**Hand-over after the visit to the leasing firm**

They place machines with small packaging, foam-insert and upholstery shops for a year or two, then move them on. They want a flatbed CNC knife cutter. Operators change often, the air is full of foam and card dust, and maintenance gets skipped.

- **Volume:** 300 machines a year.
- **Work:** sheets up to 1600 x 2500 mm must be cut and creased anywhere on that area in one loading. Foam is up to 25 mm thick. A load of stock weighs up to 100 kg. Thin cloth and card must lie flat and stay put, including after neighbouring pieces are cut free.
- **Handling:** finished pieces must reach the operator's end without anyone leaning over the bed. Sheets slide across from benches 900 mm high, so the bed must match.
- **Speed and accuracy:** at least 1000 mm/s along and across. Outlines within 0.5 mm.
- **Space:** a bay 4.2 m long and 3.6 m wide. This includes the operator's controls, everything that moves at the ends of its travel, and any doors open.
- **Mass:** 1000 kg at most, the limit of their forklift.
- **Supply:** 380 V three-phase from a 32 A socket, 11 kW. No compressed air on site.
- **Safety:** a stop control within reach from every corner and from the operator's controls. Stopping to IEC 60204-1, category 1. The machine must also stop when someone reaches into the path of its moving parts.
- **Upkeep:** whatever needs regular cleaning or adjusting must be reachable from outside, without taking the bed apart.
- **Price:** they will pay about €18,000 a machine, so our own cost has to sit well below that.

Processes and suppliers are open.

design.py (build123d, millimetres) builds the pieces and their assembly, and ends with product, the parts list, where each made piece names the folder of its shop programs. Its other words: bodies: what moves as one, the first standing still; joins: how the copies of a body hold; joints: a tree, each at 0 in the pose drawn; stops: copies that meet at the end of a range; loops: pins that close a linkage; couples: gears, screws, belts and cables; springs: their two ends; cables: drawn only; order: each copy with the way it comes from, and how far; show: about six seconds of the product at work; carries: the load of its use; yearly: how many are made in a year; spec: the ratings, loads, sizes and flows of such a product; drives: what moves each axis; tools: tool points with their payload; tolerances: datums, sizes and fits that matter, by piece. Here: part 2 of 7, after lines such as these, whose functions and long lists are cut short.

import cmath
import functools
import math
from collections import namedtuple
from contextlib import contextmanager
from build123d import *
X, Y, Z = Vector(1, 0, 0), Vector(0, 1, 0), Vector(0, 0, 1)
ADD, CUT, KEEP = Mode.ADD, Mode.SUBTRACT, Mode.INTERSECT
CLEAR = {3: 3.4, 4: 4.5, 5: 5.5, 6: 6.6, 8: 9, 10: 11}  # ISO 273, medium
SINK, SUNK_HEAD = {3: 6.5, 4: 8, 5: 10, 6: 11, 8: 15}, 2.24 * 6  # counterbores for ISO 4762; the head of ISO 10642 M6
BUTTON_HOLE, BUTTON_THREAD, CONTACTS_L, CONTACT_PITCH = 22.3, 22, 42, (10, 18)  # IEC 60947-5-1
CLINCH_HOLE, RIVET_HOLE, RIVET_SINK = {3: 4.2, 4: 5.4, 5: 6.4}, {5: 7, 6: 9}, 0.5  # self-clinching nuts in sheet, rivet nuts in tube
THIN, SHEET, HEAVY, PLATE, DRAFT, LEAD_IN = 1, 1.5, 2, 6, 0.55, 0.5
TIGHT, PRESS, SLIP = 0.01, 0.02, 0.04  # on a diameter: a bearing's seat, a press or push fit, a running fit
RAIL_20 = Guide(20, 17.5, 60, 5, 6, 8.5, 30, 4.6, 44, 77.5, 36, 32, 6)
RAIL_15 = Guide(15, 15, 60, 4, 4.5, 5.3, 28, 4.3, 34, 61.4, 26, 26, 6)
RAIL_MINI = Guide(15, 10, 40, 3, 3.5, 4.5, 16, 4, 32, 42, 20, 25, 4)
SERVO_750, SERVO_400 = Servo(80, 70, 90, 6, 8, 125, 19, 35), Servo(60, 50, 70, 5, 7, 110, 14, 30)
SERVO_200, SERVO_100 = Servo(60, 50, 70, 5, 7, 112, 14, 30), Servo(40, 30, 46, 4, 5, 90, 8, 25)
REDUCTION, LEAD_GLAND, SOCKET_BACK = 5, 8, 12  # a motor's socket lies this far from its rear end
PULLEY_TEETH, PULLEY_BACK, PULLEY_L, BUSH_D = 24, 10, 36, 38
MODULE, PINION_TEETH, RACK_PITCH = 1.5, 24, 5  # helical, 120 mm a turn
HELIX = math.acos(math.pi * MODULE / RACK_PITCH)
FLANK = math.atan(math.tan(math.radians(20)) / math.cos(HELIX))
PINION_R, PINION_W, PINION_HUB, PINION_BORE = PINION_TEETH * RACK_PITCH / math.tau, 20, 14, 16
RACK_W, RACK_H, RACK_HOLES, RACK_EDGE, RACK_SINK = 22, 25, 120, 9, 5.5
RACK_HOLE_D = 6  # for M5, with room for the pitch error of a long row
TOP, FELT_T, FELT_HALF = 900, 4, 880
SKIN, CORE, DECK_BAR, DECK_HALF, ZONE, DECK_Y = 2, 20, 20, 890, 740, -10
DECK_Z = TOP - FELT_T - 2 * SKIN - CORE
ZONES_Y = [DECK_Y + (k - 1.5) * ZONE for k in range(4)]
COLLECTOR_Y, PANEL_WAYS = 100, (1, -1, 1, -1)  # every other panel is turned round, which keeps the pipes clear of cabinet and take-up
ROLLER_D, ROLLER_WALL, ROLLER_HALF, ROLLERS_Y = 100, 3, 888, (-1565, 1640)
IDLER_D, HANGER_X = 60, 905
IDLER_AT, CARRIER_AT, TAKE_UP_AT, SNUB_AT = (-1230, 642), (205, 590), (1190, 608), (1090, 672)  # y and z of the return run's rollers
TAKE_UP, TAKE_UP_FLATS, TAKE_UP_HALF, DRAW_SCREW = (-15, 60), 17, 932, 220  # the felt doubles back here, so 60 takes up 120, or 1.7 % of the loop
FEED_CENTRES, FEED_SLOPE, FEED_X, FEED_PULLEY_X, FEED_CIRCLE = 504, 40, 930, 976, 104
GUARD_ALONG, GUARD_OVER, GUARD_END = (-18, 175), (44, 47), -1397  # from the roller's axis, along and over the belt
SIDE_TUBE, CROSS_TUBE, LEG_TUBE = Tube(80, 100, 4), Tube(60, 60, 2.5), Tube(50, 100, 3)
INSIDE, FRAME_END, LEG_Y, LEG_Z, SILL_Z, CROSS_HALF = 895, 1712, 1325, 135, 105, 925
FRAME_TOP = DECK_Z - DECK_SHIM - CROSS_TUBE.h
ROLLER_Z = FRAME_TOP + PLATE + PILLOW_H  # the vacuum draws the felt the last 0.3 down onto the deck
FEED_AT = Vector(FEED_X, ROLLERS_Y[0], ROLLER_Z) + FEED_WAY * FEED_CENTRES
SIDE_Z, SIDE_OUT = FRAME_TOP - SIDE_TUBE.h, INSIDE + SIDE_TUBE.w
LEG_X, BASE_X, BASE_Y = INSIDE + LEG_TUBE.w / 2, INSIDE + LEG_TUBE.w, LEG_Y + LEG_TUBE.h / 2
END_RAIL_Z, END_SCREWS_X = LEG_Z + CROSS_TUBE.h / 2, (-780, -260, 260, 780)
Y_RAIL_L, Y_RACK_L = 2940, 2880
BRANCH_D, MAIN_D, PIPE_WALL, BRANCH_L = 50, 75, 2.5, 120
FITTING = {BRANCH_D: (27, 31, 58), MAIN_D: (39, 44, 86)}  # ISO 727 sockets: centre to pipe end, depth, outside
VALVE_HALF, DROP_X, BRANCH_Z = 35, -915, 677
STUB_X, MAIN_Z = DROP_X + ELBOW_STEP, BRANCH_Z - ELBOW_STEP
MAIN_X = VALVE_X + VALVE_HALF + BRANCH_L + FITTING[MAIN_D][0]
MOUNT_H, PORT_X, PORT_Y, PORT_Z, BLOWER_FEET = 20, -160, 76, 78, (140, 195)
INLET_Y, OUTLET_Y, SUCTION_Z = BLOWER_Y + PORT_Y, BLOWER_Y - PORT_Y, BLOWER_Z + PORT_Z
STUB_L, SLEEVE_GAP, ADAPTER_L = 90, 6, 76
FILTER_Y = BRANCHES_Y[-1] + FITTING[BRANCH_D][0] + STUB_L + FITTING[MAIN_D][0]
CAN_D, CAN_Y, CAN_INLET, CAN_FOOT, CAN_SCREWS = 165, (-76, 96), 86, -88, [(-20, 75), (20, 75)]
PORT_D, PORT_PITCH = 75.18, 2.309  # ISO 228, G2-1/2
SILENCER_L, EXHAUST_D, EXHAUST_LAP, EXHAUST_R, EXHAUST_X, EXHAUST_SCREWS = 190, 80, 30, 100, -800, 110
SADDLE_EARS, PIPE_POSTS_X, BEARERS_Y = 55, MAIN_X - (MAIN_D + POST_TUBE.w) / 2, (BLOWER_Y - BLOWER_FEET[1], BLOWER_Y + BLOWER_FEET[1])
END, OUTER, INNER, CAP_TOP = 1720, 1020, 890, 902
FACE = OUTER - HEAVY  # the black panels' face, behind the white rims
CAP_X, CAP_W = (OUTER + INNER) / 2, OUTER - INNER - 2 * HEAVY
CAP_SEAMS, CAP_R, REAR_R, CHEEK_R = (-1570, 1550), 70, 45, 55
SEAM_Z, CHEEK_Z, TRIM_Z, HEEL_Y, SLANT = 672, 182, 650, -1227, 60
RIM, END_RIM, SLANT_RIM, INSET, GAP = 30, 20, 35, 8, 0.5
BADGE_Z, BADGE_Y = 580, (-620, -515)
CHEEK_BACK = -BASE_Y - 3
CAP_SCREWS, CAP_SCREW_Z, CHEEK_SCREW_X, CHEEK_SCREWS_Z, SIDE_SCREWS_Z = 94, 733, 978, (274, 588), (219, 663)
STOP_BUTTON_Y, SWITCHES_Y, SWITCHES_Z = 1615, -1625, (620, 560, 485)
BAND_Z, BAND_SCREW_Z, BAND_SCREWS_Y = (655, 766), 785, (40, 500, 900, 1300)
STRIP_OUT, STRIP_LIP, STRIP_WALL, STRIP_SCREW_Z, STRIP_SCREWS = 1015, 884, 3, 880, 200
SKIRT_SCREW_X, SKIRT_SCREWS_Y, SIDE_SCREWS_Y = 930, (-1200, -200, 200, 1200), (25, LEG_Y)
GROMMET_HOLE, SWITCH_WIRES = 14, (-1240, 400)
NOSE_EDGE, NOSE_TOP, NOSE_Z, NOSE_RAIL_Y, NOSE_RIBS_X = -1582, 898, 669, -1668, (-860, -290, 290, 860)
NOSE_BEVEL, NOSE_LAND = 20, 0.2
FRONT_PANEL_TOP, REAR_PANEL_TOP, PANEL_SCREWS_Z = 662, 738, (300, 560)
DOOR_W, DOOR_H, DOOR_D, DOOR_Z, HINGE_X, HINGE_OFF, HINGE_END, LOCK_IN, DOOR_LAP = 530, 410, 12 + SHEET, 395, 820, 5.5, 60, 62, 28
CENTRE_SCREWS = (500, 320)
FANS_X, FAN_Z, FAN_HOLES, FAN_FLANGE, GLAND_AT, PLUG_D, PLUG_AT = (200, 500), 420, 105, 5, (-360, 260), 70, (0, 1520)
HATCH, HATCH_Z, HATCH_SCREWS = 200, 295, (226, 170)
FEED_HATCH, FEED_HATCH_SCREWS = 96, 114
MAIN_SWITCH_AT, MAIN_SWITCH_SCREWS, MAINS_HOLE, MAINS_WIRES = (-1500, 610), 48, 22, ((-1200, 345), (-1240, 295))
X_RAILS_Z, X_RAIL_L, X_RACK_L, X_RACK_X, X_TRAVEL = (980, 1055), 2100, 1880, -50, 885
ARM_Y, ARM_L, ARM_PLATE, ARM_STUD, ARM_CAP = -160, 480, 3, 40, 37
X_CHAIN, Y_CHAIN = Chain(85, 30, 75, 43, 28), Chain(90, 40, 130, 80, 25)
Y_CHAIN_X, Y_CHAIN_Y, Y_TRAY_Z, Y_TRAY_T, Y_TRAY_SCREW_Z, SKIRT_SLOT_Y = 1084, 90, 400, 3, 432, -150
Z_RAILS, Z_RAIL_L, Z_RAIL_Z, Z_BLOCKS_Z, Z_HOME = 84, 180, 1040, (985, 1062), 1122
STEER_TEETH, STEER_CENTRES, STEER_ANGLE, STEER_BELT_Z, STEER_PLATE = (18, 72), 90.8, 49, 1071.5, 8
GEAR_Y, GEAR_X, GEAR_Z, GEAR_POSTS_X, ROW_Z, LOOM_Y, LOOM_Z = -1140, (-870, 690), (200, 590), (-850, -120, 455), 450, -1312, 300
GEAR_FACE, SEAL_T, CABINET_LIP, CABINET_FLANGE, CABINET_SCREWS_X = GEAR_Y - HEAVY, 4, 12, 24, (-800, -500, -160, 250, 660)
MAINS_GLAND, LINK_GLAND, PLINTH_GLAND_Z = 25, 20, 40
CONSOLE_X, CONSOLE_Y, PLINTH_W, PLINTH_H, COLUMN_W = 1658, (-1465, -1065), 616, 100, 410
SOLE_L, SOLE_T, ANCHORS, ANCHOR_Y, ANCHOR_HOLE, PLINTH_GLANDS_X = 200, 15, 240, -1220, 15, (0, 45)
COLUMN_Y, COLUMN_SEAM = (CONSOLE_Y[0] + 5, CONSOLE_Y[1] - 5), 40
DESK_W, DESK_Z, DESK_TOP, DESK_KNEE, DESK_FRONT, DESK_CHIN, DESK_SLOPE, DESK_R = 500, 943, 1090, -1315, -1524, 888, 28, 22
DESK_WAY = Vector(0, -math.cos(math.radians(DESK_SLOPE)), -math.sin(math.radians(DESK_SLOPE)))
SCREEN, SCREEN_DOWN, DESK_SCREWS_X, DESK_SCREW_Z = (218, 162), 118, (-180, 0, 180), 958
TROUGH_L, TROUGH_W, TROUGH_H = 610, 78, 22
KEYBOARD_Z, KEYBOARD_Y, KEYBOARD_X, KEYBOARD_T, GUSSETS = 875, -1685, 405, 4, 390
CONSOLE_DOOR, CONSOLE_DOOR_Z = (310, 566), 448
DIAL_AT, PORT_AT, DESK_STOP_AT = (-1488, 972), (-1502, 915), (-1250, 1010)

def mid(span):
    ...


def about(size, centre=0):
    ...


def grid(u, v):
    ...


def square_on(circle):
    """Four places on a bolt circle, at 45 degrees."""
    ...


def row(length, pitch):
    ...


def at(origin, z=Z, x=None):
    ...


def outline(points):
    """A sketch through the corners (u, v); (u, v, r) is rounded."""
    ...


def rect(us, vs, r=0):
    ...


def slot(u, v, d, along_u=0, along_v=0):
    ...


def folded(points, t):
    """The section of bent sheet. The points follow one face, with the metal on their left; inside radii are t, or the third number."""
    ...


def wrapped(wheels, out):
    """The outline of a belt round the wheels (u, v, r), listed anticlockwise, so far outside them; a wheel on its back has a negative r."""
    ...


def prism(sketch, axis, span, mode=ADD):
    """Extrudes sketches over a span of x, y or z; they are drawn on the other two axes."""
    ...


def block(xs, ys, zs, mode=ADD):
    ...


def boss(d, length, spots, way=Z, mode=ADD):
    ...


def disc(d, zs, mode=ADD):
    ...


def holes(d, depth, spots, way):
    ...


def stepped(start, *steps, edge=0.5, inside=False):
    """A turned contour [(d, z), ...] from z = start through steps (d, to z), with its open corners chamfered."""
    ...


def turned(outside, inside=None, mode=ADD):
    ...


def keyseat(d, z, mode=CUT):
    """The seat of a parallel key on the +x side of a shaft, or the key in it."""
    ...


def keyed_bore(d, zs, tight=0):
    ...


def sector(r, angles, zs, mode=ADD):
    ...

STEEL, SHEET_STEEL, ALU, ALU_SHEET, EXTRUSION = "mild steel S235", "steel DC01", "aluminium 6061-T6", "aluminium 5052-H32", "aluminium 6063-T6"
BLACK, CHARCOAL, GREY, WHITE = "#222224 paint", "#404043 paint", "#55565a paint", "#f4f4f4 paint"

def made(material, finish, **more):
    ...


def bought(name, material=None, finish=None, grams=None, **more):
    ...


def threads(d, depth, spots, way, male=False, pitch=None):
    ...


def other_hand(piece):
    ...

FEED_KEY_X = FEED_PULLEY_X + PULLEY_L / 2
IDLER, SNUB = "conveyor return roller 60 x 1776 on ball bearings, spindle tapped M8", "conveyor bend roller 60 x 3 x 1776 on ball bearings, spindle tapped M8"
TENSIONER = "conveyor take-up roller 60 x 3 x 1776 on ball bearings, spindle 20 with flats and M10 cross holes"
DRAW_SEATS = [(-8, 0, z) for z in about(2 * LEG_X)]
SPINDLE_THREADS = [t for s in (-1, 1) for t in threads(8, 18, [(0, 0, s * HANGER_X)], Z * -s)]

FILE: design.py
def roller_spindle(d, half):
    disc(d, about(2 * half))
    for s in (-1, 1):
        disc(35, about(10, s * (ROLLER_HALF - 10)))


def tapped_spindle():
    with BuildPart() as spindle:
        roller_spindle(15, HANGER_X)
        for s in (-1, 1):
            holes(8, 18, [(0, 0, s * HANGER_X)], Z * -s)
    return spindle.part


def roller_shell(wall, spindle):
    with BuildPart() as shell:
        disc(IDLER_D, about(2 * ROLLER_HALF))
        disc(spindle + 1, about(2 * ROLLER_HALF), CUT)
        disc(IDLER_D - 2 * wall, about(2 * ROLLER_HALF - 40), CUT)
        for s in (-1, 1):
            disc(35.1, about(10.1, s * (ROLLER_HALF - 10)), CUT)
    return shell.part


@bought(IDLER, "steel", "zinc steel", 2400, threads=SPINDLE_THREADS)
def make_idler_spindle():
    return tapped_spindle()


@bought(IDLER, "steel", "zinc steel", 3900)
def make_idler_shell():
    return roller_shell(1.5, 15)


@bought(SNUB, "steel", "zinc steel", 2400, threads=SPINDLE_THREADS)
def make_snub_spindle():
    return tapped_spindle()


@bought(SNUB, "steel", "zinc steel", 7600)
def make_snub_shell():
    return roller_shell(3, 15)


@bought(TENSIONER, "steel", "zinc steel", 4600, threads=threads(10, 18, DRAW_SEATS, X))
def make_take_up_spindle():
    with BuildPart() as spindle:
        roller_spindle(20, TAKE_UP_HALF)
        for y, s in grid(TAKE_UP_FLATS + 4, 2):
            block(about(20), about(4, y), (s * (HANGER_X - GAP), s * TAKE_UP_HALF), CUT)
        holes(10, 18, DRAW_SEATS, X)
        holes(21, 2, DRAW_SEATS, -X)  # spot faces for the screws' heads
    return spindle.part


@bought(TENSIONER, "steel", "zinc steel", 7600)
def make_take_up_shell():
    return roller_shell(3, 20)


@bought("porous polyester conveyor felt 1760 x 4, spliced endless", "felt", "#4b4b55 felt", 23000)
def make_felt():
    """Drawn to 700 N in each run, it passes 500 N from the plain feed roller; 100 kg of stock needs 350."""
    inside, outside = IDLER_D / 2, -IDLER_D / 2 - FELT_T
    wheels = [(ROLLERS_Y[0], ROLLER_Z, ROLLER_D / 2), (*IDLER_AT, inside), (*CARRIER_AT, outside), (*TAKE_UP_AT, inside), (*SNUB_AT, outside), (ROLLERS_Y[1], ROLLER_Z, ROLLER_D / 2)]
    with BuildPart() as felt:
        prism(wrapped(wheels, FELT_T), "x", about(2 * FELT_HALF))
        prism(wrapped(wheels, 0), "x", about(2 * FELT_HALF), CUT)
    return felt.part


GEARMOTOR = "brushless gear motor 220 V 200 W, 90 frame, 50:1, 24 N m, with encoder"


@bought(GEARMOTOR, "aluminium", "dark grey paint", 4200, threads=threads(6, 14, square_on(FEED_CIRCLE), -Z))
def make_feed_motor():
    with BuildPart() as case:
        prism(rect(about(90), about(90), 8), "z", (-75, 0))
        turned(stepped(-205, (70, -180), (86, -75), edge=2))
        disc(39.8, (0, 4))
        disc(20.1, (-60, 4), CUT)
        disc(50.2, (-40.1, -19.9), CUT)
        holes(6, 14, square_on(FEED_CIRCLE), -Z)
    return case.part


@bought(GEARMOTOR, "steel", "steel", 600)
def make_feed_motor_shaft():
    with BuildPart() as shaft:
        turned(stepped(-58, (20, -40), (50, -20), (20, FEED_PULLEY_X + PULLEY_L - FEED_X)))
        keyseat(20, FEED_KEY_X - FEED_X, ADD)
    return shaft.part


# ======== Vacuum

PVC = "#8b9096 plastic"


def pipe(d, length):
    with BuildPart() as length_of_pipe:
        disc(d, (0, length))
        disc(d - 2 * PIPE_WALL, (0, length), CUT)
    return length_of_pipe.part


@made("PVC", PVC)
def make_branch_pipe():
    return pipe(BRANCH_D, BRANCH_L)


@made("PVC", PVC)
def make_long_main():
    return pipe(MAIN_D, ZONE + 2 * COLLECTOR_Y - 2 * FITTING[BRANCH_D][0])


@made("PVC", PVC)
def make_short_main():
    return pipe(MAIN_D, ZONE - 2 * COLLECTOR_Y - 2 * FITTING[BRANCH_D][0])


@made("PVC", PVC)
def make_down_pipe():
    return pipe(MAIN_D, MAIN_Z - FITTING[MAIN_D][0] - SUCTION_Z - CAN_INLET)


@made("PVC", PVC)
def make_suction_pipe():
    return pipe(MAIN_D, FILTER_Y + CAN_Y[0] - INLET_Y - FITTING[MAIN_D][0])


@made("PVC", PVC)
def make_stub_pipe():
    return pipe(MAIN_D, STUB_L)


def elbow(d):
    """Sockets toward +x and +z."""
    stop, deep, outside = FITTING[d]
    with BuildPart() as fitting:
        with BuildSketch(Plane.XY.offset(stop)):
            Circle(d / 2 + 1)
            Circle(d / 2 - PIPE_WALL, mode=CUT)
        revolve(axis=Axis((stop, 0, stop), -Y), revolution_arc=90)
        for way in (X, Z):
            boss(outside, deep, [way * stop], way)
            holes(d + 0.1, deep, [way * stop], way)
    return fitting.part


def tee(d):
    """The run lies along z, the branch for a pipe d toward +x."""
    (half, deep, outside), (stop, main_deep, main_outside) = FITTING[d], FITTING[MAIN_D]
    with BuildPart() as fitting:
        disc(main_outside, about(2 * (half + main_deep)))
        boss(outside - 2, stop + deep, [(0, 0, 0)], X)
        disc(MAIN_D - 2 * PIPE_WALL, about(2 * half), CUT)
        holes(d - 2 * PIPE_WALL - 2, stop, [(0, 0, 0)], X)
        holes(d + 0.1, deep, [X * stop], X)
        for way in (Z, -Z):
            holes(MAIN_D + 0.1, main_deep, [way * half], way)
    return fitting.part


@bought("PVC elbow 50, cement sockets", "PVC", PVC, 130)
def make_branch_elbow():
    return elbow(BRANCH_D)


@bought("PVC elbow 75, cement sockets", "PVC", PVC, 380)
def make_main_elbow():
    return elbow(MAIN_D)


@bought("straight rubber coupling 75 with a hose clip at each end", "rubber EPDM", "black rubber", 220)
def make_pipe_sleeve():
    """It keeps the blower's hum out of the pipes, whose ends carry it against the vacuum."""
    with BuildPart() as sleeve:
        turned(stepped(-40, (86, -32), (88, -20), (86, 20), (88, 32), (86, 40), edge=0), stepped(-40, (MAIN_D, 40), edge=0))
    return sleeve.part


@bought("PVC adapter, spigot 75, G2-1/2", "PVC", PVC, 170, threads=threads(PORT_D, 25, [(0, 0, 0)], -Z, True, PORT_PITCH))
def make_port_adapter():
    with BuildPart() as adapter:
        turned(stepped(-25, (PORT_D, 0), (88, ADAPTER_L - FITTING[MAIN_D][1] - 2), (MAIN_D, ADAPTER_L), edge=1), stepped(-25, (66, ADAPTER_L), edge=0))
    return adapter.part


@bought("PVC reducing tee 75 x 50, cement sockets", "PVC", PVC, 420)
def make_branch_tee():
    return tee(BRANCH_D)


@bought("PVC tee 75, cement sockets", "PVC", PVC, 520)
def make_main_tee():
    return tee(MAIN_D)


@bought("PVC wall flange 50, push-fit socket", "PVC", PVC, 50)
def make_pipe_flange():
    with BuildPart() as flange:
        turned(stepped(-28, (FITTING[BRANCH_D][2], -5), (84, 0)))
        disc(BRANCH_D + 0.1, (-28, 0), CUT)
    return flange.part


@bought("pipe saddle clip 75, two ears", "steel", "zinc steel", 95)
def make_pipe_saddle():
    r, ear = MAIN_D / 2, SADDLE_EARS + 10
    with BuildPart() as saddle:
        prism(folded([(-r, ear), (-r, r), (r, r, r), (r, -r, r), (-r, -r), (-r, -ear)], HEAVY), "y", about(24))
        holes(CLEAR[5], HEAVY, [(-r, 0, z) for z in about(2 * SADDLE_EARS)], X)
    return saddle.part


@bought("PVC plug 75", "PVC", PVC, 110)
def make_pipe_plug():
    deep = FITTING[MAIN_D][1]
    with BuildPart() as plug:
        turned(stepped(0, (MAIN_D, deep), (84, deep + 5)))
        disc(MAIN_D - 8, (0, deep), CUT)
    return plug.part


@bought("PVC vacuum relief valve, spigot 75, opens at 250 mbar", "PVC", PVC, 500)
def make_relief_valve():
    with BuildPart() as valve:
        turned(stepped(0, (MAIN_D, FITTING[MAIN_D][1]), (90, 110), (30, 150), edge=1))
        disc(MAIN_D - 8, (0, 70), CUT)
        with Locations((0, 0, 100)), PolarLocations(30, 6):
            Cylinder(8, 20, mode=CUT)
    return valve.part


@bought("PVC double-union ball valve 50 with self-closing electric actuator 24 V 10 W, drawn open", "PVC", PVC, 1300)
def make_zone_valve():
    _, deep, outside = FITTING[BRANCH_D]
    with BuildPart() as valve:
        turned(stepped(-VALVE_HALF - deep, (outside, -48), (84, -26), (72, 26), (84, 48), (outside, VALVE_HALF + deep), edge=1))
        boss(36, 60, [(0, 0, 0)], X)
        prism(rect(about(70), about(90), 8), "x", (60, 135))
        disc(BRANCH_D - 2 * PIPE_WALL, about(2 * VALVE_HALF), CUT)
        for way in (Z, -Z):
            holes(BRANCH_D + 0.1, deep, [way * VALVE_HALF], way)
    return valve.part


@bought("right-angle vacuum filter with clip-on lid and clogging gauge, cement sockets 75", "ABS", "black plastic", 2600, threads=threads(6, 8, [(*p, CAN_FOOT) for p in CAN_SCREWS], Z))
def make_air_filter():
    """Air enters from above and leaves toward -y; the lid faces the hatch. Its cartridge isn't drawn"""
    (front, back), (_, deep, outside) = CAN_Y, FITTING[MAIN_D]
    with BuildPart() as can:
        boss(CAN_D, back - front, [Y * front], Y)
        boss(CAN_D + 8, 12, [Y * back], Y)
        block(about(60), about(24, CAN_SCREWS[0][1]), (CAN_FOOT, -60))
        for way, stop in ((Z, CAN_INLET), (-Y, -front)):
            boss(outside, stop + deep - 50, [way * 50], way)
            holes(MAIN_D + 0.1, deep, [way * stop], way)
            holes(MAIN_D - 2 * PIPE_WALL, stop - 45, [way * 45], way)
        holes(CAN_D - 6, back - front - 3, [Y * (front + 3)], Y)
        holes(6, 8, [(*p, CAN_FOOT) for p in CAN_SCREWS], Z)
    return can.part


@bought("blower silencer G2-1/2", "steel", "zinc steel", 1500, threads=threads(PORT_D, 25, [(0, 0, 0)], -Z, True, PORT_PITCH))
def make_silencer():
    with BuildPart() as can:
        turned(stepped(-25, (PORT_D, 0), (88, 20), (110, SILENCER_L), (EXHAUST_D, SILENCER_L + EXHAUST_LAP), edge=1))
        disc(66, (-25, SILENCER_L + EXHAUST_LAP), CUT)
    return can.part


@bought("semi-rigid aluminium duct 80 x 1800 with hose clip", "aluminium", "aluminium", 400)
def make_exhaust_duct():
    """It leads the blower's hot air out of the base."""
    cuff, run = PORT_X - SILENCER_L - EXHAUST_X, BASE_Y - 4 - OUTLET_Y
    with BuildPart() as duct:
        with BuildSketch(Plane.YZ.offset(EXHAUST_R)):
            Circle(EXHAUST_D / 2 + 0.5)
            Circle(EXHAUST_D / 2, mode=CUT)
        revolve(axis=Axis((EXHAUST_R, EXHAUST_R, 0), -Z), revolution_arc=90)
        boss(EXHAUST_D + 3, 9, [X * (cuff - 18)], X)
        for way, end in ((X, cuff), (Y, run)):
            boss(EXHAUST_D + 1, end - EXHAUST_R, [way * EXHAUST_R], way)
            holes(EXHAUST_D, end - EXHAUST_R, [way * EXHAUST_R], way)
    return duct.part


@bought("wall spigot 80 for duct, push fit", "steel", "zinc steel", 110)
def make_exhaust_spigot():
    with BuildPart() as spigot:
        prism(rect(about(EXHAUST_SCREWS + 20), about(EXHAUST_D + 10), 6), "z", (0, 1))
        disc(EXHAUST_D - 0.1, (0, EXHAUST_LAP + 4))
        disc(EXHAUST_D - 2, (0, EXHAUST_LAP + 4), CUT)
        holes(CLEAR[4], 1, [(x, 0, 0) for x in about(EXHAUST_SCREWS)], Z)
    return spigot.part


BLOWER_PORTS = [(PORT_X, y, PORT_Z) for y in about(2 * PORT_Y)]


@bought("side channel blower 380 V 7.5 kW, 530 m3/h", "aluminium", "#a8adb2 paint", 66000, threads=threads(PORT_D, 28, BLOWER_PORTS, X, pitch=PORT_PITCH))
def make_blower():
    axis = 222
    with BuildPart() as blower:
        boss(410, 130, [(200, 0, axis)], X)
        fillet(blower.edges().filter_by(GeomType.CIRCLE), 45)
        boss(230, 340, [(-140, 0, axis)], X)
        with Locations(at((60, 0, axis), X)), PolarLocations(118, 20):
            Box(20, 4, 240)  # cooling fins
        boss(120, 400, BLOWER_PORTS, X)
        prism(rect(about(2 * BLOWER_FEET[0] + 50), about(2 * BLOWER_FEET[1] + 50), 15), "z", (0, 6))
        block(about(280), about(200), (6, 40))
        block((-60, 60), about(110), (axis + 100, axis + 175))  # terminal box
        holes(PORT_D, 28, BLOWER_PORTS, X)
        holes(68, 430, BLOWER_PORTS, X)
        holes(340, 70, [(230, 0, axis)], X)
        holes(CLEAR[6], 6, grid(*[2 * v for v in BLOWER_FEET]), Z)
    return blower.part


@bought("rubber buffer mount 40 x 20 M6, stud and tapped hole", "rubber", "black rubber", 55,
        threads=threads(6, 12, [(0, 0, 0)], -Z, True) + threads(6, 8, [(0, 0, MOUNT_H)], -Z))
def make_blower_mount():
    with BuildPart() as mount:
        turned(stepped(-12, (6, 0), (40, MOUNT_H)))
        disc(6, (MOUNT_H - 8, MOUNT_H), CUT)
    return mount.part


# ======== Covers of the base

def slant(z):
    return HEEL_Y + (z - CHEEK_Z) / math.tan(math.radians(SLANT))


def flat(points, t):
    """A flat piece seen from the side; it serves left and right."""
    with BuildPart() as plate:
        prism(outline(points), "x", about(t))
    return plate.part


def skirt(e):
    """The front half for e = -1, the rear half for e = 1."""
    face, low = BASE_X + SHEET, SILL_Z - SHEET
    prism(folded([(SKIRT_SCREW_X - 8, low), (face, low), (face, SIDE_Z - 6)], SHEET), "y", sorted((e * GAP, e * BASE_Y)))
    holes(CLEAR[6], SHEET, [(SKIRT_SCREW_X, y, low) for y in SKIRT_SCREWS_Y if y * e > 0], Z)
    holes(CLEAR[5], SHEET, [(face, e * y, SIDE_SCREWS_Z[1]) for y in SIDE_SCREWS_Y] + [(face, -LEG_Y, SIDE_SCREWS_Z[0])] * (e < 0), -X)


@made(SHEET_STEEL, CHARCOAL)
def make_left_front_skirt():
    with BuildPart() as panel:
        skirt(-1)
    return other_hand(panel.part)


@made(SHEET_STEEL, CHARCOAL)
def make_left_rear_skirt():
    with BuildPart() as panel:
        skirt(1)
    return other_hand(panel.part)


@made(SHEET_STEEL, CHARCOAL)
def make_right_front_skirt():
    with BuildPart() as panel:
        skirt(-1)
        holes(34, SHEET, [(BASE_X, FEED_AT.Y, FEED_AT.Z)], X)
        prism([slot(FEED_AT.Y + y, FEED_AT.Z + z, 9, 8) for y, z in square_on(FEED_CIRCLE)], "x", (BASE_X, BASE_X + SHEET), CUT)  # a key reaches the feed motor's screws with the belt on
        holes(GROMMET_HOLE, SHEET, [(BASE_X, *SWITCH_WIRES)], X)
        holes(MAINS_HOLE, SHEET, [(BASE_X, *p) for p in MAINS_WIRES], X)
        prism(slot(SKIRT_SLOT_Y, Y_TRAY_Z + Y_CHAIN.h / 2, 36, 80), "x", (BASE_X, BASE_X + SHEET), CUT)
    return panel.part


@made(SHEET_STEEL, CHARCOAL)
def make_right_rear_skirt():
    with BuildPart() as panel:
        skirt(1)
        holes(CLEAR[5], SHEET, [(BASE_X, y, z) for y in SIDE_SCREWS_Y for z in (SIDE_SCREWS_Z[0], Y_TRAY_SCREW_Z)], X)
    return panel.part


def grommet(wall, hole=GROMMET_HOLE, bore=10, lips=2):
    with BuildPart() as ring:
        turned(stepped(-1.5, (hole + lips, 0), (hole, wall), (hole + lips, wall + 1.5), edge=0), stepped(-1.5, (bore, wall + 1.5), edge=0))
    return ring.part


@bought("rubber sleeve grommet for a 4.5 hole in 8 plate, bore 3", "rubber", "black rubber", 0.2)
def make_lead_grommet():
    return grommet(STEER_PLATE, CLEAR[4], 3.1, 0.8)


@bought("rubber grommet for a 14 hole in 1.5 sheet, bore 10", "rubber", "black rubber", 1)
def make_round_grommet():
    return grommet(SHEET)


@bought("rubber grommet for a 22 hole in 1.5 sheet, bore 17", "rubber", "black rubber", 2)
def make_mains_grommet():
    return grommet(SHEET, MAINS_HOLE, 17)


@bought("rubber grommet for a 14 hole in 3 sheet, bore 10", "rubber", "white rubber", 1)
def make_arm_grommet():
    return grommet(ARM_PLATE)


@bought("oval rubber grommet 116 x 36 for 1.5 sheet", "rubber", "black rubber", 14)
def make_grommet():
    with BuildPart() as ring:
        prism(slot(0, 0, 36, 80), "x", (0, SHEET))
        for span in ((-2, 0), (SHEET, SHEET + 2)):
            prism(slot(0, 0, 38, 80), "x", span)
        prism(slot(0, 0, 28, 80), "x", (-2, SHEET + 2), CUT)
    return ring.part


def band(ys, way):
    prism(folded([(FACE, BAND_Z[0]), (FACE, BAND_Z[1]), (SIDE_OUT + SHEET, BAND_Z[1]), (SIDE_OUT + SHEET, BAND_SCREW_Z + 11)], SHEET), "y", ys)
    holes(CLEAR[4], SHEET, [(SIDE_OUT, way * y, BAND_SCREW_Z) for y in BAND_SCREWS_Y], X)


def front_band():
    band((CAP_SEAMS[0] + GAP, -GAP), -1)
    block((SIDE_OUT, OUTER), (-END, slant(SEAM_Z)), (TRIM_Z, SEAM_Z + GAP), CUT)


@made(SHEET_STEEL, BLACK)
def make_left_front_band():
    with BuildPart() as panel:
        front_band()
    return other_hand(panel.part)


@made(SHEET_STEEL, BLACK)
def make_right_front_band():
    front, toe, low = CAP_SEAMS[0] + GAP, GUARD_END - 3, BAND_Z[1] - 5
    with BuildPart() as panel:
        front_band()
        block((SIDE_OUT, OUTER), (-END, GUARD_END), (low, FRAME_TOP), CUT)  # the feed belt passes here
        prism(outline([(front, low), (toe, low), (toe, low + 8, 3), (front + 32, STRIP_LIP - GAP, 3), (front, STRIP_LIP - GAP)]), "x", (FACE - SHEET, FACE))  # and this guards it
    return panel.part


@made(SHEET_STEEL, BLACK)
def make_band_baffle():  # it keeps hands from reaching up behind the band to the feed belt
    out, top = FACE - SHEET, BAND_Z[1] - SHEET
    with BuildPart() as baffle:
        prism(outline([(BASE_X + 4, BAND_Z[0]), (out, BAND_Z[0]), (out, top, 3), (SIDE_OUT + 2, top), (SIDE_OUT + 2, SIDE_Z - 2, 8), (BASE_X + 4, SIDE_Z - 2)]), "y", about(SHEET))
    return baffle.part


@made(SHEET_STEEL, BLACK)
def make_right_rear_band():
    with BuildPart() as panel:
        band((GAP, CAP_SEAMS[1] - GAP), 1)
    return panel.part


@made(SHEET_STEEL, BLACK)
def make_left_rear_band():
    return other_hand(make_right_rear_band())


@made(SHEET_STEEL, WHITE)
def make_rubbing_strip():
    with BuildPart() as strip:
        block(about(HEAVY), (BADGE_Y[1] + GAP, CAP_SEAMS[1] - GAP), (TRIM_Z, TRIM_Z + RIM))
    return strip.part


STRIP_SECTION = [(INNER, DECK_Z), (INNER + STRIP_WALL, DECK_Z), (INNER + STRIP_WALL, CAP_TOP - STRIP_WALL, 2), (STRIP_OUT - STRIP_WALL, CAP_TOP - STRIP_WALL, 1),
                 (STRIP_OUT - STRIP_WALL, STRIP_LIP), (STRIP_OUT, STRIP_LIP), (STRIP_OUT, CAP_TOP, 4), (INNER, CAP_TOP, 1)]


def strip_screws():
    return [y for zone in ZONES_Y for y in about(STRIP_SCREWS, zone)]


@made(EXTRUSION, WHITE)
def make_edge_strip():
    with BuildPart() as strip:
        prism(outline(STRIP_SECTION), "y", about(CAP_SEAMS[1] - CAP_SEAMS[0] - 2 * GAP))
        holes(CLEAR[4], STRIP_WALL, [(INNER, y - DECK_Y, STRIP_SCREW_Z) for y in strip_screws()], X)
    return strip.part


@made(SHEET_STEEL, WHITE)
def make_front_cap():
    with BuildPart() as cap:
        prism(folded([(CAP_SEAMS[0], CAP_TOP), (-END, CAP_TOP, CAP_R - HEAVY), (-END, SEAM_Z + GAP)], HEAVY), "x", about(CAP_W))
        holes(BUTTON_HOLE, HEAVY, [(0, -STOP_BUTTON_Y, CAP_TOP)], -Z)
        holes(CLEAR[5], HEAVY, [(x, -END, CAP_SCREW_Z) for x in about(CAP_SCREWS)], Y)
    return cap.part


@made(SHEET_STEEL, WHITE)
def make_front_cap_rim():
    seam, low = CAP_SEAMS[0], SEAM_Z + GAP
    return flat([(seam, CAP_TOP), (-END, CAP_TOP, CAP_R), (-END, low), (END_RIM - END, low), (END_RIM - END, CAP_TOP - RIM, CAP_R - RIM), (seam, CAP_TOP - RIM)], HEAVY)


@made(SHEET_STEEL, BLACK)
def make_front_cap_panel():
    return flat([(CAP_SEAMS[0], CAP_TOP - INSET), (INSET - END, CAP_TOP - INSET, CAP_R - INSET), (INSET - END, SEAM_Z + GAP), (CAP_SEAMS[0], SEAM_Z + GAP)], SHEET)


@made(SHEET_STEEL, WHITE)
def make_rear_cap():
    with BuildPart() as cap:
        prism(folded([(CAP_SEAMS[1], TRIM_Z), (END, TRIM_Z, REAR_R - HEAVY), (END, CAP_TOP, REAR_R - HEAVY), (CAP_SEAMS[1], CAP_TOP)], HEAVY), "x", about(CAP_W))
        holes(BUTTON_HOLE, HEAVY, [(0, STOP_BUTTON_Y, CAP_TOP)], -Z)
        holes(CLEAR[5], HEAVY, [(x, END, CAP_SCREW_Z) for x in about(CAP_SCREWS)], -Y)
    return cap.part


@made(SHEET_STEEL, WHITE)
def make_rear_cap_rim():
    seam, inner = CAP_SEAMS[1], END - RIM
    return flat([(seam, TRIM_Z), (END, TRIM_Z, REAR_R), (END, CAP_TOP, REAR_R), (seam, CAP_TOP), (seam, CAP_TOP - RIM),
                 (inner, CAP_TOP - RIM, REAR_R - RIM), (inner, TRIM_Z + RIM, REAR_R - RIM), (seam, TRIM_Z + RIM)], HEAVY)


@made(SHEET_STEEL, BLACK)
def make_rear_cap_panel():
    low, high = TRIM_Z + INSET, CAP_TOP - INSET
    return flat([(CAP_SEAMS[1], low), (END - INSET, low, REAR_R - INSET), (END - INSET, high, REAR_R - INSET), (CAP_SEAMS[1], high)], SHEET)


@made(SHEET_STEEL, WHITE)
def make_right_cheek():
    with BuildPart() as cheek:
        prism(folded([(-END, SEAM_Z - GAP), (-END, CHEEK_Z, CHEEK_R - HEAVY), (CHEEK_BACK, CHEEK_Z)], HEAVY), "x", about(CAP_W))
        holes(CLEAR[5], HEAVY, [(CHEEK_SCREW_X - CAP_X, -END, z) for z in CHEEK_SCREWS_Z], Y)
    return cheek.part


@made(SHEET_STEEL, WHITE)
def make_left_cheek():
    return other_hand(make_right_cheek())


@made(SHEET_STEEL, WHITE)
def make_inner_rim():
    high = SEAM_Z - GAP
    return flat([(-END, high), (-END, CHEEK_Z, CHEEK_R), (CHEEK_BACK, CHEEK_Z), (CHEEK_BACK, CHEEK_Z + RIM), (END_RIM - END, CHEEK_Z + RIM, CHEEK_R - RIM), (END_RIM - END, high)], HEAVY)


def inner_panel():
    """Behind the nose rail it rises to the side beam, and keeps hands out of the cheek."""
    low, high, step, top = CHEEK_Z + INSET, NOSE_Z - 3, NOSE_RAIL_Y + CROSS_TUBE.w / 2 + 4, SIDE_Z + 4
    prism(outline([(INSET - END, high), (INSET - END, low, CHEEK_R - INSET), (CHEEK_BACK, low), (CHEEK_BACK, top, 3), (step, top, 3), (step, high, 3)]), "x", about(SHEET))


@made(SHEET_STEEL, BLACK)
def make_inner_panel():
    with BuildPart() as panel:
        inner_panel()
    return panel.part


@made(SHEET_STEEL, BLACK)
def make_switch_panel():
    with BuildPart() as panel:
        inner_panel()
        holes(BUTTON_HOLE, SHEET, [(-SHEET / 2, SWITCHES_Y, z) for z in SWITCHES_Z], X)
    return panel.part


@made(SHEET_STEEL, WHITE)
def make_outer_rim():
    high, low, top = SEAM_Z - GAP, CHEEK_Z + RIM, TRIM_Z + RIM
    return flat([(-END, high), (-END, CHEEK_Z, CHEEK_R), (HEEL_Y, CHEEK_Z, 2 * HEAVY), (slant(BADGE_Z), BADGE_Z, 6), (BADGE_Y[0], BADGE_Z, 30), (BADGE_Y[1], TRIM_Z),
                 (BADGE_Y[1], top), (slant(top) - SLANT_RIM, top, 15), (slant(low) - SLANT_RIM, low, 10), (END_RIM - END, low, CHEEK_R - RIM), (END_RIM - END, high)], HEAVY)


@made(SHEET_STEEL, WHITE)
def make_cheek_heel():
    with BuildPart() as heel:
        prism(folded([(CHEEK_BACK + 2 * GAP, CHEEK_Z), (HEEL_Y, CHEEK_Z), (slant(TRIM_Z), TRIM_Z)], HEAVY), "x", about(FACE - BASE_X - 3))
    return heel.part


def cheek_panel():
    front, low, high = 4 - FRAME_END, CHEEK_Z + INSET, SEAM_Z - GAP
    prism(outline([(front, high), (front, low, CHEEK_R - INSET), (slant(low) - INSET, low), (slant(high) - INSET, high)]), "x", (FACE - SHEET, FACE))
    prism(folded([(CHEEK_SCREW_X - 15, -FRAME_END), (FACE, -FRAME_END), (FACE, front + 10)], SHEET), "z", (CHEEK_SCREWS_Z[0] - 24, CHEEK_SCREWS_Z[1] + 24))
    holes(CLINCH_HOLE[5], SHEET, [(CHEEK_SCREW_X, -FRAME_END, z) for z in CHEEK_SCREWS_Z], Y)
    holes(CLEAR[5], SHEET, [(FACE, -LEG_Y, z) for z in SIDE_SCREWS_Z], -X)


def feed_hatch_screws(x):
    return [(x, FEED_AT.Y + y, FEED_AT.Z + z) for y, z in grid(FEED_HATCH_SCREWS, FEED_HATCH_SCREWS)]


def main_switch_screws():
    return [(FACE, MAIN_SWITCH_AT[0] + y, MAIN_SWITCH_AT[1] + z) for y, z in grid(MAIN_SWITCH_SCREWS, MAIN_SWITCH_SCREWS)]


@made(SHEET_STEEL, BLACK)
def make_right_cheek_panel():
    with BuildPart() as panel:
        cheek_panel()
        holes(12, SHEET, [(FACE, *MAIN_SWITCH_AT)], -X)
        holes(CLEAR[4], SHEET, main_switch_screws(), -X)
        prism(rect(about(FEED_HATCH, FEED_AT.Y), about(FEED_HATCH, FEED_AT.Z), 10), "x", (FACE - SHEET, FACE), CUT)
        holes(CLINCH_HOLE[4], SHEET, feed_hatch_screws(FACE), -X)
    return panel.part


@made(SHEET_STEEL, BLACK)
def make_feed_belt_hatch():
    """Behind it a key reaches the feed motor's screws, which tension the belt."""
    size = FEED_HATCH_SCREWS + 16
    with BuildPart() as hatch:
        prism(rect(about(size, FEED_AT.Y), about(size, FEED_AT.Z), 8), "x", (FACE, FACE + SHEET))
        holes(CLEAR[4], SHEET, feed_hatch_screws(FACE), X)
    return hatch.part


@made(SHEET_STEEL, BLACK)
def make_left_cheek_panel():
    with BuildPart() as panel:
        cheek_panel()
    return other_hand(panel.part)


def nose_sheet():
    front, low = HEAVY - END, NOSE_Z - SHEET
    with BuildPart() as guard:
        prism(folded([(NOSE_EDGE, NOSE_TOP), (front, NOSE_TOP, CAP_R - 3), (front, low), (NOSE_RAIL_Y + 15, low)], SHEET), "x", about(2 * (INNER - GAP)))
        holes(CLEAR[6], SHEET, [(x, NOSE_RAIL_Y, low) for x in END_SCREWS_X], Z)
    return guard.part


@made(SHEET_STEEL, BLACK)
def make_nose_guard():
    """Its edge is bevelled from below and lies close on the felt, so that cut pieces ride up onto it."""
    edge = NOSE_TOP - NOSE_LAND
    with BuildPart() as guard:
        add(nose_sheet())
        prism(outline([(NOSE_EDGE, edge), (NOSE_EDGE - SHEET / math.tan(math.radians(NOSE_BEVEL)), edge - SHEET), (NOSE_EDGE, edge - SHEET)]), "x", about(2 * INNER), CUT)
    return guard.part


def end_panel_screws():
    return [(x, END_RAIL_Z) for x in END_SCREWS_X] + [(x, z) for x in about(2 * LEG_X) for z in PANEL_SCREWS_Z]


def end_panel(top):
    """Its back lies on y = 0, and its lip 8 under the felt."""
    low, shoulder = SILL_Z - SHEET, min(top, SIDE_Z) - 5
    prism(outline([(-805, low), (805, low), (860, 125), (BASE_X, 125), (BASE_X, shoulder), (-BASE_X, shoulder), (-BASE_X, 125), (-860, 125)]), "y", (-SHEET, 0))
    prism(folded([(20, top), (-SHEET, top), (-SHEET, shoulder - 15)], SHEET), "x", about(2 * ROLLER_HALF))
    holes(CLEAR[6], SHEET, [(x, 0, z) for x, z in end_panel_screws()], -Y)

@made(SHEET_STEEL, BLACK)
def make_front_panel():
    with BuildPart() as panel:
        end_panel(FRONT_PANEL_TOP)
        door = HINGE_X - HINGE_OFF - DOOR_W / 2
        openings = [about(DOOR_W - 2 * DOOR_LAP, x) for x in (-door, 0, door)]
        prism([rect((left, min(right, GEAR_X[1] - CABINET_FLANGE)), about(DOOR_H - 2 * DOOR_LAP, DOOR_Z), 10) for left, right in openings], "y", (-SHEET, 0), CUT)
        holes(CLINCH_HOLE[5], SHEET, [(x, 0, DOOR_Z + z) for x, z in grid(*CENTRE_SCREWS)], -Y)
    return panel.part


def hatch_screws(y):
    return [(x - MAIN_X, y, HATCH_Z + z) for x, z in grid(*HATCH_SCREWS)]


@made(SHEET_STEEL, BLACK)
def make_rear_panel():
    """Its fans draw room air in under the skirts and past the blower."""
    with BuildPart() as panel:
        end_panel(REAR_PANEL_TOP)
        vents = [slot(x - fan, FAN_Z, 8, along_v=80) for fan in FANS_X for x in row(100, 13)]
        grille = [slot(x - EXHAUST_X, SUCTION_Z, 8, along_v=round(2 * math.sqrt(35**2 - x**2))) for x in row(90, 11)]
        prism(vents + grille + [rect(about(HATCH, -MAIN_X), about(HATCH, HATCH_Z), 10)], "y", (-SHEET, 0), CUT)
        holes(CLEAR[4], SHEET, [(x, 0, SUCTION_Z) for x in about(EXHAUST_SCREWS, -EXHAUST_X)], -Y)
        holes(CLEAR[4], SHEET, [(x - fan, 0, FAN_Z + z) for fan in FANS_X for x, z in grid(FAN_HOLES, FAN_HOLES)], -Y)
        holes(CLINCH_HOLE[5], SHEET, hatch_screws(0), -Y)
        holes(26, SHEET, [(x, 0, TAKE_UP_AT[1]) for x in about(2 * LEG_X)], -Y)  # the felt is tensioned and steered from outside
        holes(MAINS_GLAND + GAP, SHEET, [(-GLAND_AT[0], 0, GLAND_AT[1])], -Y)
    return panel.part


@made(SHEET_STEEL, BLACK)
def make_filter_hatch():
    with BuildPart() as hatch:
        prism(rect(about(HATCH_SCREWS[0] + 20, -MAIN_X), about(HATCH + 24, HATCH_Z), 8), "y", (-SHEET, 0))
        holes(CLEAR[5], SHEET, hatch_screws(0), -Y)
    return hatch.part


def pan(xs, zs, ys):
    """A tray with its face at ys[0] and four flanges to ys[1]."""
    bend = 2 * SHEET + GAP
    prism(folded([(xs[0], ys[1]), (xs[0], ys[0]), (xs[1], ys[0]), (xs[1], ys[1])], SHEET), "z", (zs[0] + bend, zs[1] - bend))
    prism(folded([(ys[1], zs[1]), (ys[0], zs[1]), (ys[0], zs[0]), (ys[1], zs[0])], SHEET), "x", (xs[0] + bend, xs[1] - bend))


DOOR_FACE = HINGE_OFF - 1 - DOOR_D


def door(w, h):
    """It hangs on the z axis."""
    with BuildPart() as leaf:
        pan((HINGE_OFF, HINGE_OFF + w), about(h), (DOOR_FACE, DOOR_FACE + DOOR_D))
        holes(BUTTON_HOLE, SHEET, [(HINGE_OFF + w - LOCK_IN, DOOR_FACE, 0)], Y)
    return leaf.part


@made(SHEET_STEEL, BLACK)
def make_door():
    return door(DOOR_W, DOOR_H)


@made(SHEET_STEEL, BLACK)
def make_centre_cover():
    with BuildPart() as cover:
        pan(about(DOOR_W), about(DOOR_H), (-DOOR_D, 0))
        holes(CLEAR[5], SHEET, [(x, -DOOR_D, z) for x, z in grid(*CENTRE_SCREWS)], Y)
    return cover.part


HINGE = "weld-on hinge 10 x 60 with a stop at 90 degrees"


@bought(HINGE, "steel", BLACK, 22)
def make_hinge_knuckle():
    with BuildPart() as fixed:
        disc(5, about(60))
        for zs in ((-30, -12), (12, 30)):
            disc(10, zs)
            block(about(5), (0, HINGE_OFF), zs)
        sector(5, (90, 180), (-12, -9))
    return fixed.part


@bought(HINGE, "steel", BLACK, 12)
def make_hinge_barrel():
    with BuildPart() as barrel:
        disc(10, about(23.9))
        block((0, HINGE_OFF), about(5), about(23.9))
        disc(5.1, about(24), CUT)
        sector(6, (90, 270), (-12, -8.8), CUT)
    return barrel.part


LOCK = "quarter-turn cabinet latch with a flush handle and key lock, plate 28 x 90, with detent"


@bought(LOCK, "zinc", "#68696c paint", 70, threads=threads(BUTTON_THREAD, 14, [(0, 0, 0)], -Z, True, 1.5))
def make_latch_body():
    with BuildPart() as body:
        prism(rect(about(28), about(90), 4), "z", (0, 3))
        boss(11, 2, [(0, 37, 3)])
        block(about(1.5), about(7, 37), (1, 5), CUT)  # keyhole
        disc(BUTTON_THREAD, (-16, 0))
        disc(10.1, (-16, 3), CUT)
        sector(9, (0, 180), (0, 3), CUT)
    return body.part


TONGUE_Z = (-DOOR_D - 4 - SHEET, -DOOR_D - 1 - SHEET)


@bought(LOCK, "zinc", "#8c8d90 paint", 40, threads=threads(5, 12, [(0, 0, TONGUE_Z[0] + 0.2)], Z))
def make_latch_handle():
    with BuildPart() as handle:
        disc(10, (TONGUE_Z[1], 3))
        block(about(7), about(7), (TONGUE_Z[0] + 0.2, 0))
        holes(5, 12.2, [(0, 0, TONGUE_Z[0])], Z)
        sector(8.8, (0, 90), (0.2, 3))
        prism(rect(about(18), about(56), 4), "z", (3, 8))
    return handle.part


@bought(LOCK, "steel", "zinc steel", 20)
def make_latch_tongue():
    with BuildPart() as tongue:
        prism(rect((-10, LOCK_IN - DOOR_LAP + 12), about(18), 5), "z", TONGUE_Z)
        block(about(7 + SLIP), about(7 + SLIP), TONGUE_Z, CUT)
    return tongue.part


# ======== Console

def lid(xs, ys, zs):
    """A tray upside down."""
    bend = 2 * SHEET + GAP
    prism(folded([(xs[1], zs[0]), (xs[1], zs[1]), (xs[0], zs[1]), (xs[0], zs[0])], SHEET), "y", (ys[0] + bend, ys[1] - bend))
    prism(folded([(ys[1], zs[0]), (ys[1], zs[1]), (ys[0], zs[1]), (ys[0], zs[0])], SHEET), "x", (xs[0] + bend, xs[1] - bend))


@made(SHEET_STEEL, WHITE)
def make_plinth():
    with BuildPart() as plinth:
        lid(about(PLINTH_W), CONSOLE_Y, (0, PLINTH_H))
        prism(rect(about(ANCHORS + 60), about(220, mid(CONSOLE_Y)), 20), "z", (PLINTH_H - SHEET, PLINTH_H), CUT)
        holes(LINK_GLAND + GAP, SHEET, [(x, CONSOLE_Y[1], PLINTH_GLAND_Z) for x in PLINTH_GLANDS_X], -Y)  # for the floor cables
    return plinth.part


@made(STEEL, WHITE)
def make_sole_plate():
    """The plinth's floor lies opposite the shelf. On site two M10 floor anchors go through it, from inside the column."""
    back = CONSOLE_Y[1] - SHEET
    with BuildPart() as plate:
        prism(rect(about(PLINTH_W - 2 * SHEET), (back - SOLE_L, back), 8), "z", (0, SOLE_T))
        holes(ANCHOR_HOLE, SOLE_T, [(x, ANCHOR_Y, 0) for x in about(ANCHORS)], Z)
    return plate.part


@made(SHEET_STEEL, WHITE)
def make_column():
    (left, right), front, back = about(COLUMN_W), COLUMN_Y[0], COLUMN_Y[1] - COLUMN_SEAM
    with BuildPart() as column:
        prism(folded([(left, back), (left, front), (right, front), (right, back)], SHEET), "z", (PLINTH_H, DESK_Z - SHEET))
        prism(rect(about(CONSOLE_DOOR[0] - 2 * DOOR_LAP), about(CONSOLE_DOOR[1] - 2 * DOOR_LAP, CONSOLE_DOOR_Z), 10), "y", (front, front + SHEET), CUT)
    return column.part


@made(SHEET_STEEL, WHITE)
def make_column_back():
    half = COLUMN_W / 2
    with BuildPart() as back:
        prism(folded([(half, -COLUMN_SEAM), (half, 0), (-half, 0), (-half, -COLUMN_SEAM)], SHEET), "z", (PLINTH_H, DESK_Z - SHEET))
        prism([slot(x, 800, 6, along_v=90) for x in row(240, 20)], "y", (-SHEET, 0), CUT)
    return back.part


@made(SHEET_STEEL, CHARCOAL)
def make_console_door():
    return door(*CONSOLE_DOOR)


@made(SHEET_STEEL, WHITE)
def make_desk_floor():
    back, low = CONSOLE_Y[1] - SHEET, DESK_Z - SHEET
    with BuildPart() as floor:
        block(about(DESK_W), (CONSOLE_Y[0], back - 4), (low, DESK_Z))
        prism(folded([(back - 20, low), (back, low), (back, DESK_SCREW_Z + 12)], SHEET), "x", about(DESK_W - 20))
        prism(rect(about(300), about(280, mid(CONSOLE_Y)), 20), "z", (low, DESK_Z), CUT)
        holes(CLINCH_HOLE[5], SHEET, [(x, back, DESK_SCREW_Z) for x in DESK_SCREWS_X], -Y)
    return floor.part


DESK_BROW = DESK_TOP - (DESK_KNEE - DESK_FRONT) * math.tan(math.radians(DESK_SLOPE))
SCREEN_PLANE = Plane(Vector(0, DESK_KNEE, DESK_TOP) + DESK_WAY * SCREEN_DOWN, X, DESK_WAY.cross(X))


@made(SHEET_STEEL, WHITE)
def make_desk():
    r = DESK_R - SHEET
    with BuildPart() as desk:
        prism(folded([(CONSOLE_Y[1], DESK_Z), (CONSOLE_Y[1], DESK_TOP), (DESK_KNEE, DESK_TOP, r), (DESK_FRONT, DESK_BROW, r), (DESK_FRONT, DESK_CHIN)], SHEET), "x", about(DESK_W - 2 * SHEET))
        with BuildSketch(SCREEN_PLANE):
            RectangleRounded(SCREEN[0] - 25, SCREEN[1] - 25, 2)
            with Locations(*grid(SCREEN[0] - 12, SCREEN[1] - 12)):
                Circle(CLEAR[3] / 2)
        extrude(amount=-SHEET, mode=CUT)
        holes(CLEAR[5], SHEET, [(x, CONSOLE_Y[1], DESK_SCREW_Z) for x in DESK_SCREWS_X], -Y)
    return desk.part


def desk_side():
    notch = CONSOLE_Y[0] - 3
    prism(outline([(CONSOLE_Y[1], DESK_Z), (CONSOLE_Y[1], DESK_TOP, 2 * SHEET), (DESK_KNEE, DESK_TOP, DESK_R), (DESK_FRONT, DESK_BROW, DESK_R),
                   (DESK_FRONT, DESK_CHIN), (notch, DESK_CHIN, 3), (notch, DESK_Z, 2)]), "x", about(SHEET))


@made(SHEET_STEEL, WHITE)
def make_left_desk_side():
    with BuildPart() as side:
        desk_side()
    return side.part


@made(SHEET_STEEL, WHITE)
def make_right_desk_side():
    with BuildPart() as side:
        desk_side()
        holes(BUTTON_HOLE, SHEET, [(-SHEET / 2, *p) for p in (DIAL_AT, PORT_AT, DESK_STOP_AT)], X)
    return side.part


@made(SHEET_STEEL, WHITE)
def make_tool_trough():
    with BuildPart() as trough:
        lid((0, TROUGH_L), (-TROUGH_W, 0), (0, TROUGH_H))
        prism(rect((20, 110), about(TROUGH_W - 28, -TROUGH_W / 2), 8), "z", (0, TROUGH_H), CUT)
    return trough.part


@made(STEEL, WHITE)
def make_keyboard_shelf():
    with BuildPart() as shelf:
        prism(rect((-DESK_W / 2, KEYBOARD_X), (KEYBOARD_Y, COLUMN_Y[0]), 6), "z", (0, KEYBOARD_T))
    return shelf.part


@made(STEEL, WHITE)
def make_shelf_gusset():
    return flat([(0, 0), (-170, 0), (-170, -14, 4), (-80, -72, 8), (0, -72)], KEYBOARD_T)


@bought("touch screen 8 inch, 24 V 8 W, Ethernet", "ABS", "#3c3d41 plastic", 900, threads=threads(3, 5.5, grid(SCREEN[0] - 12, SCREEN[1] - 12), Z))
def make_touch_screen():
    with BuildPart() as screen:
        prism(rect(about(SCREEN[0]), about(SCREEN[1]), 4), "z", (0, 6.5))
        block(about(SCREEN[0] - 24), about(SCREEN[1] - 24), (6, 6.5), CUT)
        prism(rect(about(SCREEN[0] - 26), about(SCREEN[1] - 26), 3), "z", (-32, 0))
        holes(3, 5.5, grid(SCREEN[0] - 12, SCREEN[1] - 12), Z)
    return screen.part


# ======== Guides, racks, motors, reducers, belts and bearings

def rail_section(g, play=0):
    w, waist = g.w / 2 + play, 0.37 * g.w + play
    half = [(w, 0), (w, 0.45 * g.h), (waist, 0.58 * g.h), (waist, 0.68 * g.h), (w, 0.8 * g.h), (w, g.h + play)]
    return outline(half + [(-u, v) for u, v in half[::-1]])


def profile_rail(g, length):
    with BuildPart() as rail:
        prism(rail_section(g), "x", about(length))
        spots = [(x, 0, g.h) for x in row(length, g.pitch)]
        holes(g.hole, g.h, spots, -Z)
        holes(SINK[g.m] - 0.5, g.sink, spots, -Z)
    return rail.part


def block_holes(g):
    return [(x, y, g.top) for x, y in grid(g.along, g.across)]


def rail_block(g):
    with BuildPart() as runner:
        prism(rect(about(g.block_w), (g.gap, g.top), 0.6), "x", about(0.66 * g.block_l))
        block(about(g.block_l), about(g.block_w - 1), (g.gap, g.top - 1))  # end caps with wipers
        prism(rail_section(g, 0.05), "x", about(g.block_l), CUT)
        holes(g.m, g.deep, block_holes(g), -Z)
    return runner.part


Y_GUIDE, X_GUIDE = "profile rail and carriage 20, standard, 2940 long, 17.8 kN", "profile rail and carriage 15, standard, 2100 long, 11.4 kN"
Z_GUIDE = "profile rail and carriage miniature 15, standard, 180 long, 4.61 kN"


@bought(Y_GUIDE, "bearing steel", "ground steel", 6500)
def make_y_rail():
    return profile_rail(RAIL_20, Y_RAIL_L)


@bought(Y_GUIDE, "bearing steel", "black steel", 300, threads=threads(RAIL_20.m, RAIL_20.deep, block_holes(RAIL_20), -Z))
def make_y_block():
    return rail_block(RAIL_20)


@bought(X_GUIDE, "bearing steel", "ground steel", 3050)
def make_x_rail():
    return profile_rail(RAIL_15, X_RAIL_L)


@bought(X_GUIDE, "bearing steel", "black steel", 180, threads=threads(RAIL_15.m, RAIL_15.deep, block_holes(RAIL_15), -Z))
def make_x_block():
    return rail_block(RAIL_15)


@bought(Z_GUIDE, "bearing steel", "ground steel", 190)
def make_z_rail():
    return profile_rail(RAIL_MINI, Z_RAIL_L)


@bought(Z_GUIDE, "bearing steel", "ground steel", 60, threads=threads(RAIL_MINI.m, RAIL_MINI.deep, block_holes(RAIL_MINI), -Z))
def make_z_block():
    return rail_block(RAIL_MINI)


def rack(length):
    """It lies along x with its pitch plane on z = 0 and its teeth up; the screws go in from +y."""
    root, back, far = -1.25 * MODULE, MODULE - RACK_H, length / 2 + 2 * RACK_PITCH
    gap = [(s * (RACK_PITCH / 4 + SLIP + z * math.tan(FLANK)), z) for s, z in ((-1, -root), (-1, root), (1, root), (1, -root))]
    count = int(length / 2 / RACK_PITCH) + 1
    teeth = [(k * RACK_PITCH + u, z) for k in range(-count, count + 1) for u, z in gap]
    with BuildPart() as bar:
        block(about(length), about(RACK_W), (back, MODULE))
        spots = [(x, RACK_W / 2, back + RACK_EDGE) for x in row(length, RACK_HOLES)]
        holes(RACK_HOLE_D, RACK_W, spots, -Y)
        holes(SINK[5], RACK_SINK, spots, -Y)
        gaps = Plane.XZ * outline([(-far, RACK_H), *teeth, (far, RACK_H)])
        skew = Vector(-math.tan(HELIX), 1, 0) * (RACK_W + 2)
        extrude(Pos(skew * -0.5) * gaps, amount=skew.length, dir=skew.normalized(), clean=False, mode=CUT)
    return bar.part


@bought("helical rack, module 1.5, 22 x 25 x 2880 in two matched lengths, hardened and ground", "steel C45", "ground steel", 11400)
def make_y_rack():
    return rack(Y_RACK_L)  # both lengths as one


@bought("helical rack, module 1.5, 22 x 25 x 1880, hardened, blackened", "steel C45", "#505050 paint", 7100)
def make_x_rack():
    return rack(X_RACK_L)


@bought("helical pinion, module 1.5, 24 teeth, hardened, bore 16 with keyway, for a shrink fit", "steel C45", "ground steel", 200)
def make_pinion():
    def flank(r, side, k):
        angle = math.acos(min(PINION_R * math.cos(FLANK) / r, 1))
        half = (RACK_PITCH / 4 - SLIP) / PINION_R + math.tan(FLANK) - FLANK - math.tan(angle) + angle
        turn = k * math.tau / PINION_TEETH + side * half - twist / 2
        return r * math.cos(turn), r * math.sin(turn)

    twist, radii = PINION_W * math.tan(HELIX) / PINION_R, (PINION_R * math.cos(FLANK), PINION_R, PINION_R + MODULE)
    root = PINION_R - 1.25 * MODULE
    with BuildPart() as pinion:
        with BuildSketch(Plane.XY.offset(-PINION_W / 2), mode=Mode.PRIVATE) as teeth:
            with BuildLine():
                for k in range(PINION_TEETH):
                    ThreePointArc(*[flank(r, -1, k) for r in radii])
                    Line(flank(radii[2], -1, k), flank(radii[2], 1, k))
                    ThreePointArc(*[flank(r, 1, k) for r in radii[::-1]])
                    Polyline(flank(radii[0], 1, k), flank(root, 1, k), flank(root, -1, k + 1), flank(radii[0], -1, k + 1))
            make_face()
        add(Solid.extrude_linear_with_rotation(teeth.sketch.face(), (0, 0, -PINION_W / 2), (0, 0, PINION_W), math.degrees(twist)))
        disc(30, (PINION_W / 2, PINION_W / 2 + PINION_HUB))
        keyed_bore(PINION_BORE, (-PINION_W / 2, PINION_W / 2 + PINION_HUB), PRESS)
    return pinion.part


def rotor_contour(m, play=0):
    return stepped(20 - m.length - play, (m.shaft + play, 32 - m.length - play), (m.frame * 0.45 + play, play - 16), (m.shaft + play, m.reach), edge=0 if play else 0.5)


def stator(m, lead=False):
    """The flange's face lies on z = 0 and the shaft points up; it has a socket toward +x, or a lead from its rear end."""
    cap, flute = 24 - m.length, m.circle / math.sqrt(8) - SINK[m.m] / 2
    with BuildPart() as motor:
        prism(rect(about(m.frame), about(m.frame), 3), "z", (cap, 0))
        prism([rect(about(m.frame, a), about(m.frame, b), 3) for a, b in grid(2 * flute + m.frame, 2 * flute + m.frame)], "z", (cap, -m.flange), CUT)
        turned(stepped(-m.length, (m.frame - 12, cap), edge=1))  # encoder
        if lead:
            boss(18, LEAD_GLAND, [(0, 0, -m.length)], -Z)
        else:
            boss(14, m.frame / 2, [(0, 0, SOCKET_BACK - m.length)], X)
        turned(stepped(-1, (m.pilot - PRESS, 2.5)))
        turned(rotor_contour(m, 0.1), mode=CUT)
        holes(CLEAR[m.m], m.flange, square_on(m.circle), -Z)
    return motor.part


def rotor(m):
    with BuildPart() as shaft:
        turned(rotor_contour(m))
    return shaft.part


Y_MOTOR, X_MOTOR = "AC servo motor 220 V 750 W, 2.4 N m, 3000 rpm, 17-bit encoder, with flying lead", "AC servo motor 220 V 400 W, 1.3 N m, 3000 rpm, 17-bit encoder"
Z_MOTOR, C_MOTOR = "AC servo motor 220 V 200 W, 0.64 N m, 3000 rpm, 17-bit encoder, with brake", "AC servo motor 220 V 100 W, 0.32 N m, 3000 rpm, 17-bit encoder"


@bought(Y_MOTOR, "aluminium", "black paint", 1900)
def make_y_motor():
    return stator(SERVO_750, lead=True)


@bought(Y_MOTOR, "steel", "steel", 700)
def make_y_rotor():
    return rotor(SERVO_750)


@bought(X_MOTOR, "aluminium", "black paint", 950)
def make_x_motor():
    return stator(SERVO_400)


@bought(X_MOTOR, "steel", "steel", 350)
def make_x_rotor():
    return rotor(SERVO_400)


@bought(Z_MOTOR, "aluminium", "black paint", 1000)
def make_z_motor():
    return stator(SERVO_200)


@bought(Z_MOTOR, "steel", "steel", 250)
def make_z_rotor():
    return rotor(SERVO_200)


@bought(C_MOTOR, "aluminium", "aluminium", 380)
def make_steering_motor():
    return stator(SERVO_100)


@bought(C_MOTOR, "steel", "steel", 100)
def make_steering_rotor():
    return rotor(SERVO_100)


def reducer_threads(r):
    return threads(r.m, 12, square_on(r.circle), -Z) + threads(r.motor.m, 14, [(x, y, -r.length) for x, y in square_on(r.motor.circle)], Z)
